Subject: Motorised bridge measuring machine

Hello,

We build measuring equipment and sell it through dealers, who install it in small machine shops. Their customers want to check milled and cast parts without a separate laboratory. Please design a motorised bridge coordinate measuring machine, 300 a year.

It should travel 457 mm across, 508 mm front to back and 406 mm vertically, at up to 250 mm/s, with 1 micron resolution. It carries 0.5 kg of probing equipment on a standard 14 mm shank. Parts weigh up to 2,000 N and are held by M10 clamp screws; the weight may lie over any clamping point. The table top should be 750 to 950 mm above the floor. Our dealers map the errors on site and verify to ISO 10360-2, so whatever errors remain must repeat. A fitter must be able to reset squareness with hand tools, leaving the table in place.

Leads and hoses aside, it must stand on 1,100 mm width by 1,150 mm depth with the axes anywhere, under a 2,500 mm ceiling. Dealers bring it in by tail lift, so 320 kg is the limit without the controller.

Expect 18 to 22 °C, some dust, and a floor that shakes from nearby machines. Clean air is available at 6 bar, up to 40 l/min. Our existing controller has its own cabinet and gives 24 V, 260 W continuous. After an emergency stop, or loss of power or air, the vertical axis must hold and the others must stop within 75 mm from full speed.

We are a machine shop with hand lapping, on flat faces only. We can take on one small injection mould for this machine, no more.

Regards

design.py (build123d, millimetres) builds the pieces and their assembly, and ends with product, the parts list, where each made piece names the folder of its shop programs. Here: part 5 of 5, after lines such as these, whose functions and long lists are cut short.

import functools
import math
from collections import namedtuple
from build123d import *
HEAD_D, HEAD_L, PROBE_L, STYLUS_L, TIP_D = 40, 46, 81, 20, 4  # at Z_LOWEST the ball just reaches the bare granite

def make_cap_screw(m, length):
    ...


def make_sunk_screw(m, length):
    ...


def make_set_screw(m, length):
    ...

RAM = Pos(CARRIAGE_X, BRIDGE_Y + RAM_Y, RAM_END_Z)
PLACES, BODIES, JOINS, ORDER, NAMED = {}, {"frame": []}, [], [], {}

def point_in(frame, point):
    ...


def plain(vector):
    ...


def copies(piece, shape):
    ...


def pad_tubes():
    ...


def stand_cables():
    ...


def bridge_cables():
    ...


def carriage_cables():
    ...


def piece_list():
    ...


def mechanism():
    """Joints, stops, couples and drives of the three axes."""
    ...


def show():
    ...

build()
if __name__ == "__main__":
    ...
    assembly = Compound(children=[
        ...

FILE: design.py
        *copies("Cap screw M3x16", make_cap_screw(3, 16)),  # Cap screw M3x16
        *copies("Cap screw M3x35", make_cap_screw(3, 35)),  # Cap screw M3x35
        *copies("Cap screw M5x20", make_cap_screw(5, 20)),  # Cap screw M5x20
        *copies("Cap screw M5x40", make_cap_screw(5, 40)),  # Cap screw M5x40
        *copies("Cap screw M5x50", make_cap_screw(5, 50)),  # Cap screw M5x50
        *copies("Cap screw M5x70", make_cap_screw(5, 70)),  # Cap screw M5x70
        *copies("Cap screw M6x20", make_cap_screw(6, 20)),  # Cap screw M6x20
        *copies("Cap screw M6x25", make_cap_screw(6, 25)),  # Cap screw M6x25
        *copies("Cap screw M6x30", make_cap_screw(6, 30)),  # Cap screw M6x30
        *copies("Cap screw M8x16", make_cap_screw(8, 16)),  # Cap screw M8x16
        *copies("Cap screw M8x30", make_cap_screw(8, 30)),  # Cap screw M8x30

        *copies("Cap screw M8x40", make_cap_screw(8, 40)),  # Cap screw M8x40
        *copies("Countersunk screw M4x12", make_sunk_screw(4, 12)),  # Countersunk screw M4x12
        *copies("Countersunk screw M4x16", make_sunk_screw(4, 16)),  # Countersunk screw M4x16
        *copies("Countersunk screw M4x20", make_sunk_screw(4, 20)),  # Countersunk screw M4x20
        *copies("Countersunk screw M10x25", make_sunk_screw(10, 25)),  # Countersunk screw M10x25
        *copies("Set screw M3x4", make_set_screw(3, 4)),  # Set screw M3x4
        *copies("Set screw M4x5", make_set_screw(4, 5)),  # Set screw M4x5
        *copies("Set screw M4x6", make_set_screw(4, 6)),  # Set screw M4x6
        *copies("Set screw M4x12", make_set_screw(4, 12)),  # Set screw M4x12
        *copies("Set screw M4x20", make_set_screw(4, 20)),  # Set screw M4x20
    ])

    product = {
        "name": "Bridge coordinate measuring machine",
        "yearly": 300,
        "pieces": piece_list(),
        "bodies": BODIES,
        # Screws in the drives, set screws and stops go in with thread-locker. Each pad's stud is set, not tightened, and then locked by its nut or set screw.
        "joins": JOINS,  # the orifices, dowels, bearings, clinch nuts and standoffs are pressed; scales and clips stick by their own tape
        **mechanism(),
        "tools": [{"on": "Stylus ball-1", "at": plain(point_in(RAM, (0, 0, TIP_D / 2 - HEAD_L - PROBE_L - STYLUS_L))), "payload_kg": 0.5}],
        # The controller stands in a cabinet of its own and comes in at the two sockets on the stand's right side.
        # Motor rails: three PWM amplifiers, 24 V, 3.2 A each and 6.5 A peak (Y 3.4 A); power socket, junction board, then the Y motor's lead, or the black
        #   trunk to the link board in the left leg (X motor) and on to the one on the carriage (Z motor). Each motor's lead also carries its tachogenerator.
        # Control rail: 24 V, 1 A, fused on the junction board: safety relay (2 W), braking relay, air valve (2 W) and the amplifiers' two contactors.
        # Brake line: the controller lifts the Z brake (9 W) only once the servo holds, then keeps it at 12 V (2 W); by the safety relay and the black trunk.
        # Sensor rail: 5 V, 0.6 A, by the signal socket and the grey trunk: three read heads, six limit switches, the probe's contact and the jog box.
        #   Each axis finds its zero on the reference mark of its scale.
        # Stop circuit: the stop button opens both channels of the safety relay, the pressure switch one and the controller's watchdog the other.
        #   The relay then drops the contactors, the Z brake and the braking relay, which shorts the X and Y motors: from full speed X runs on 20 mm
        #   and Y 50. The air stays on, so that no pad lands while it moves. Only the start button, in series with the contactors' read-back, resets it.
        # The trunks' screens are bonded to stand, left leg and carriage by one screw of each board. No mains enters the machine.
        # Air: 6 bar in, 5 bar at the 29 pads, 30 l/min; service unit, valve, blue trunk, manifold in the left leg, then from pad to pad; the balance cylinder has its own regulator.
        "cables": stand_cables() + bridge_cables() + carriage_cables() + pad_tubes(),
        "order": ORDER,  # cables and tubes are laid before the hatch, the service panel and the covers are shut; they have no steps of their own
        "show": show(),
        "carries": [{"on": ["Granite-1"], "newtons": 2000}],
        "spec": {"grams": 285000, "volts": 24, "watts": 260},
    }
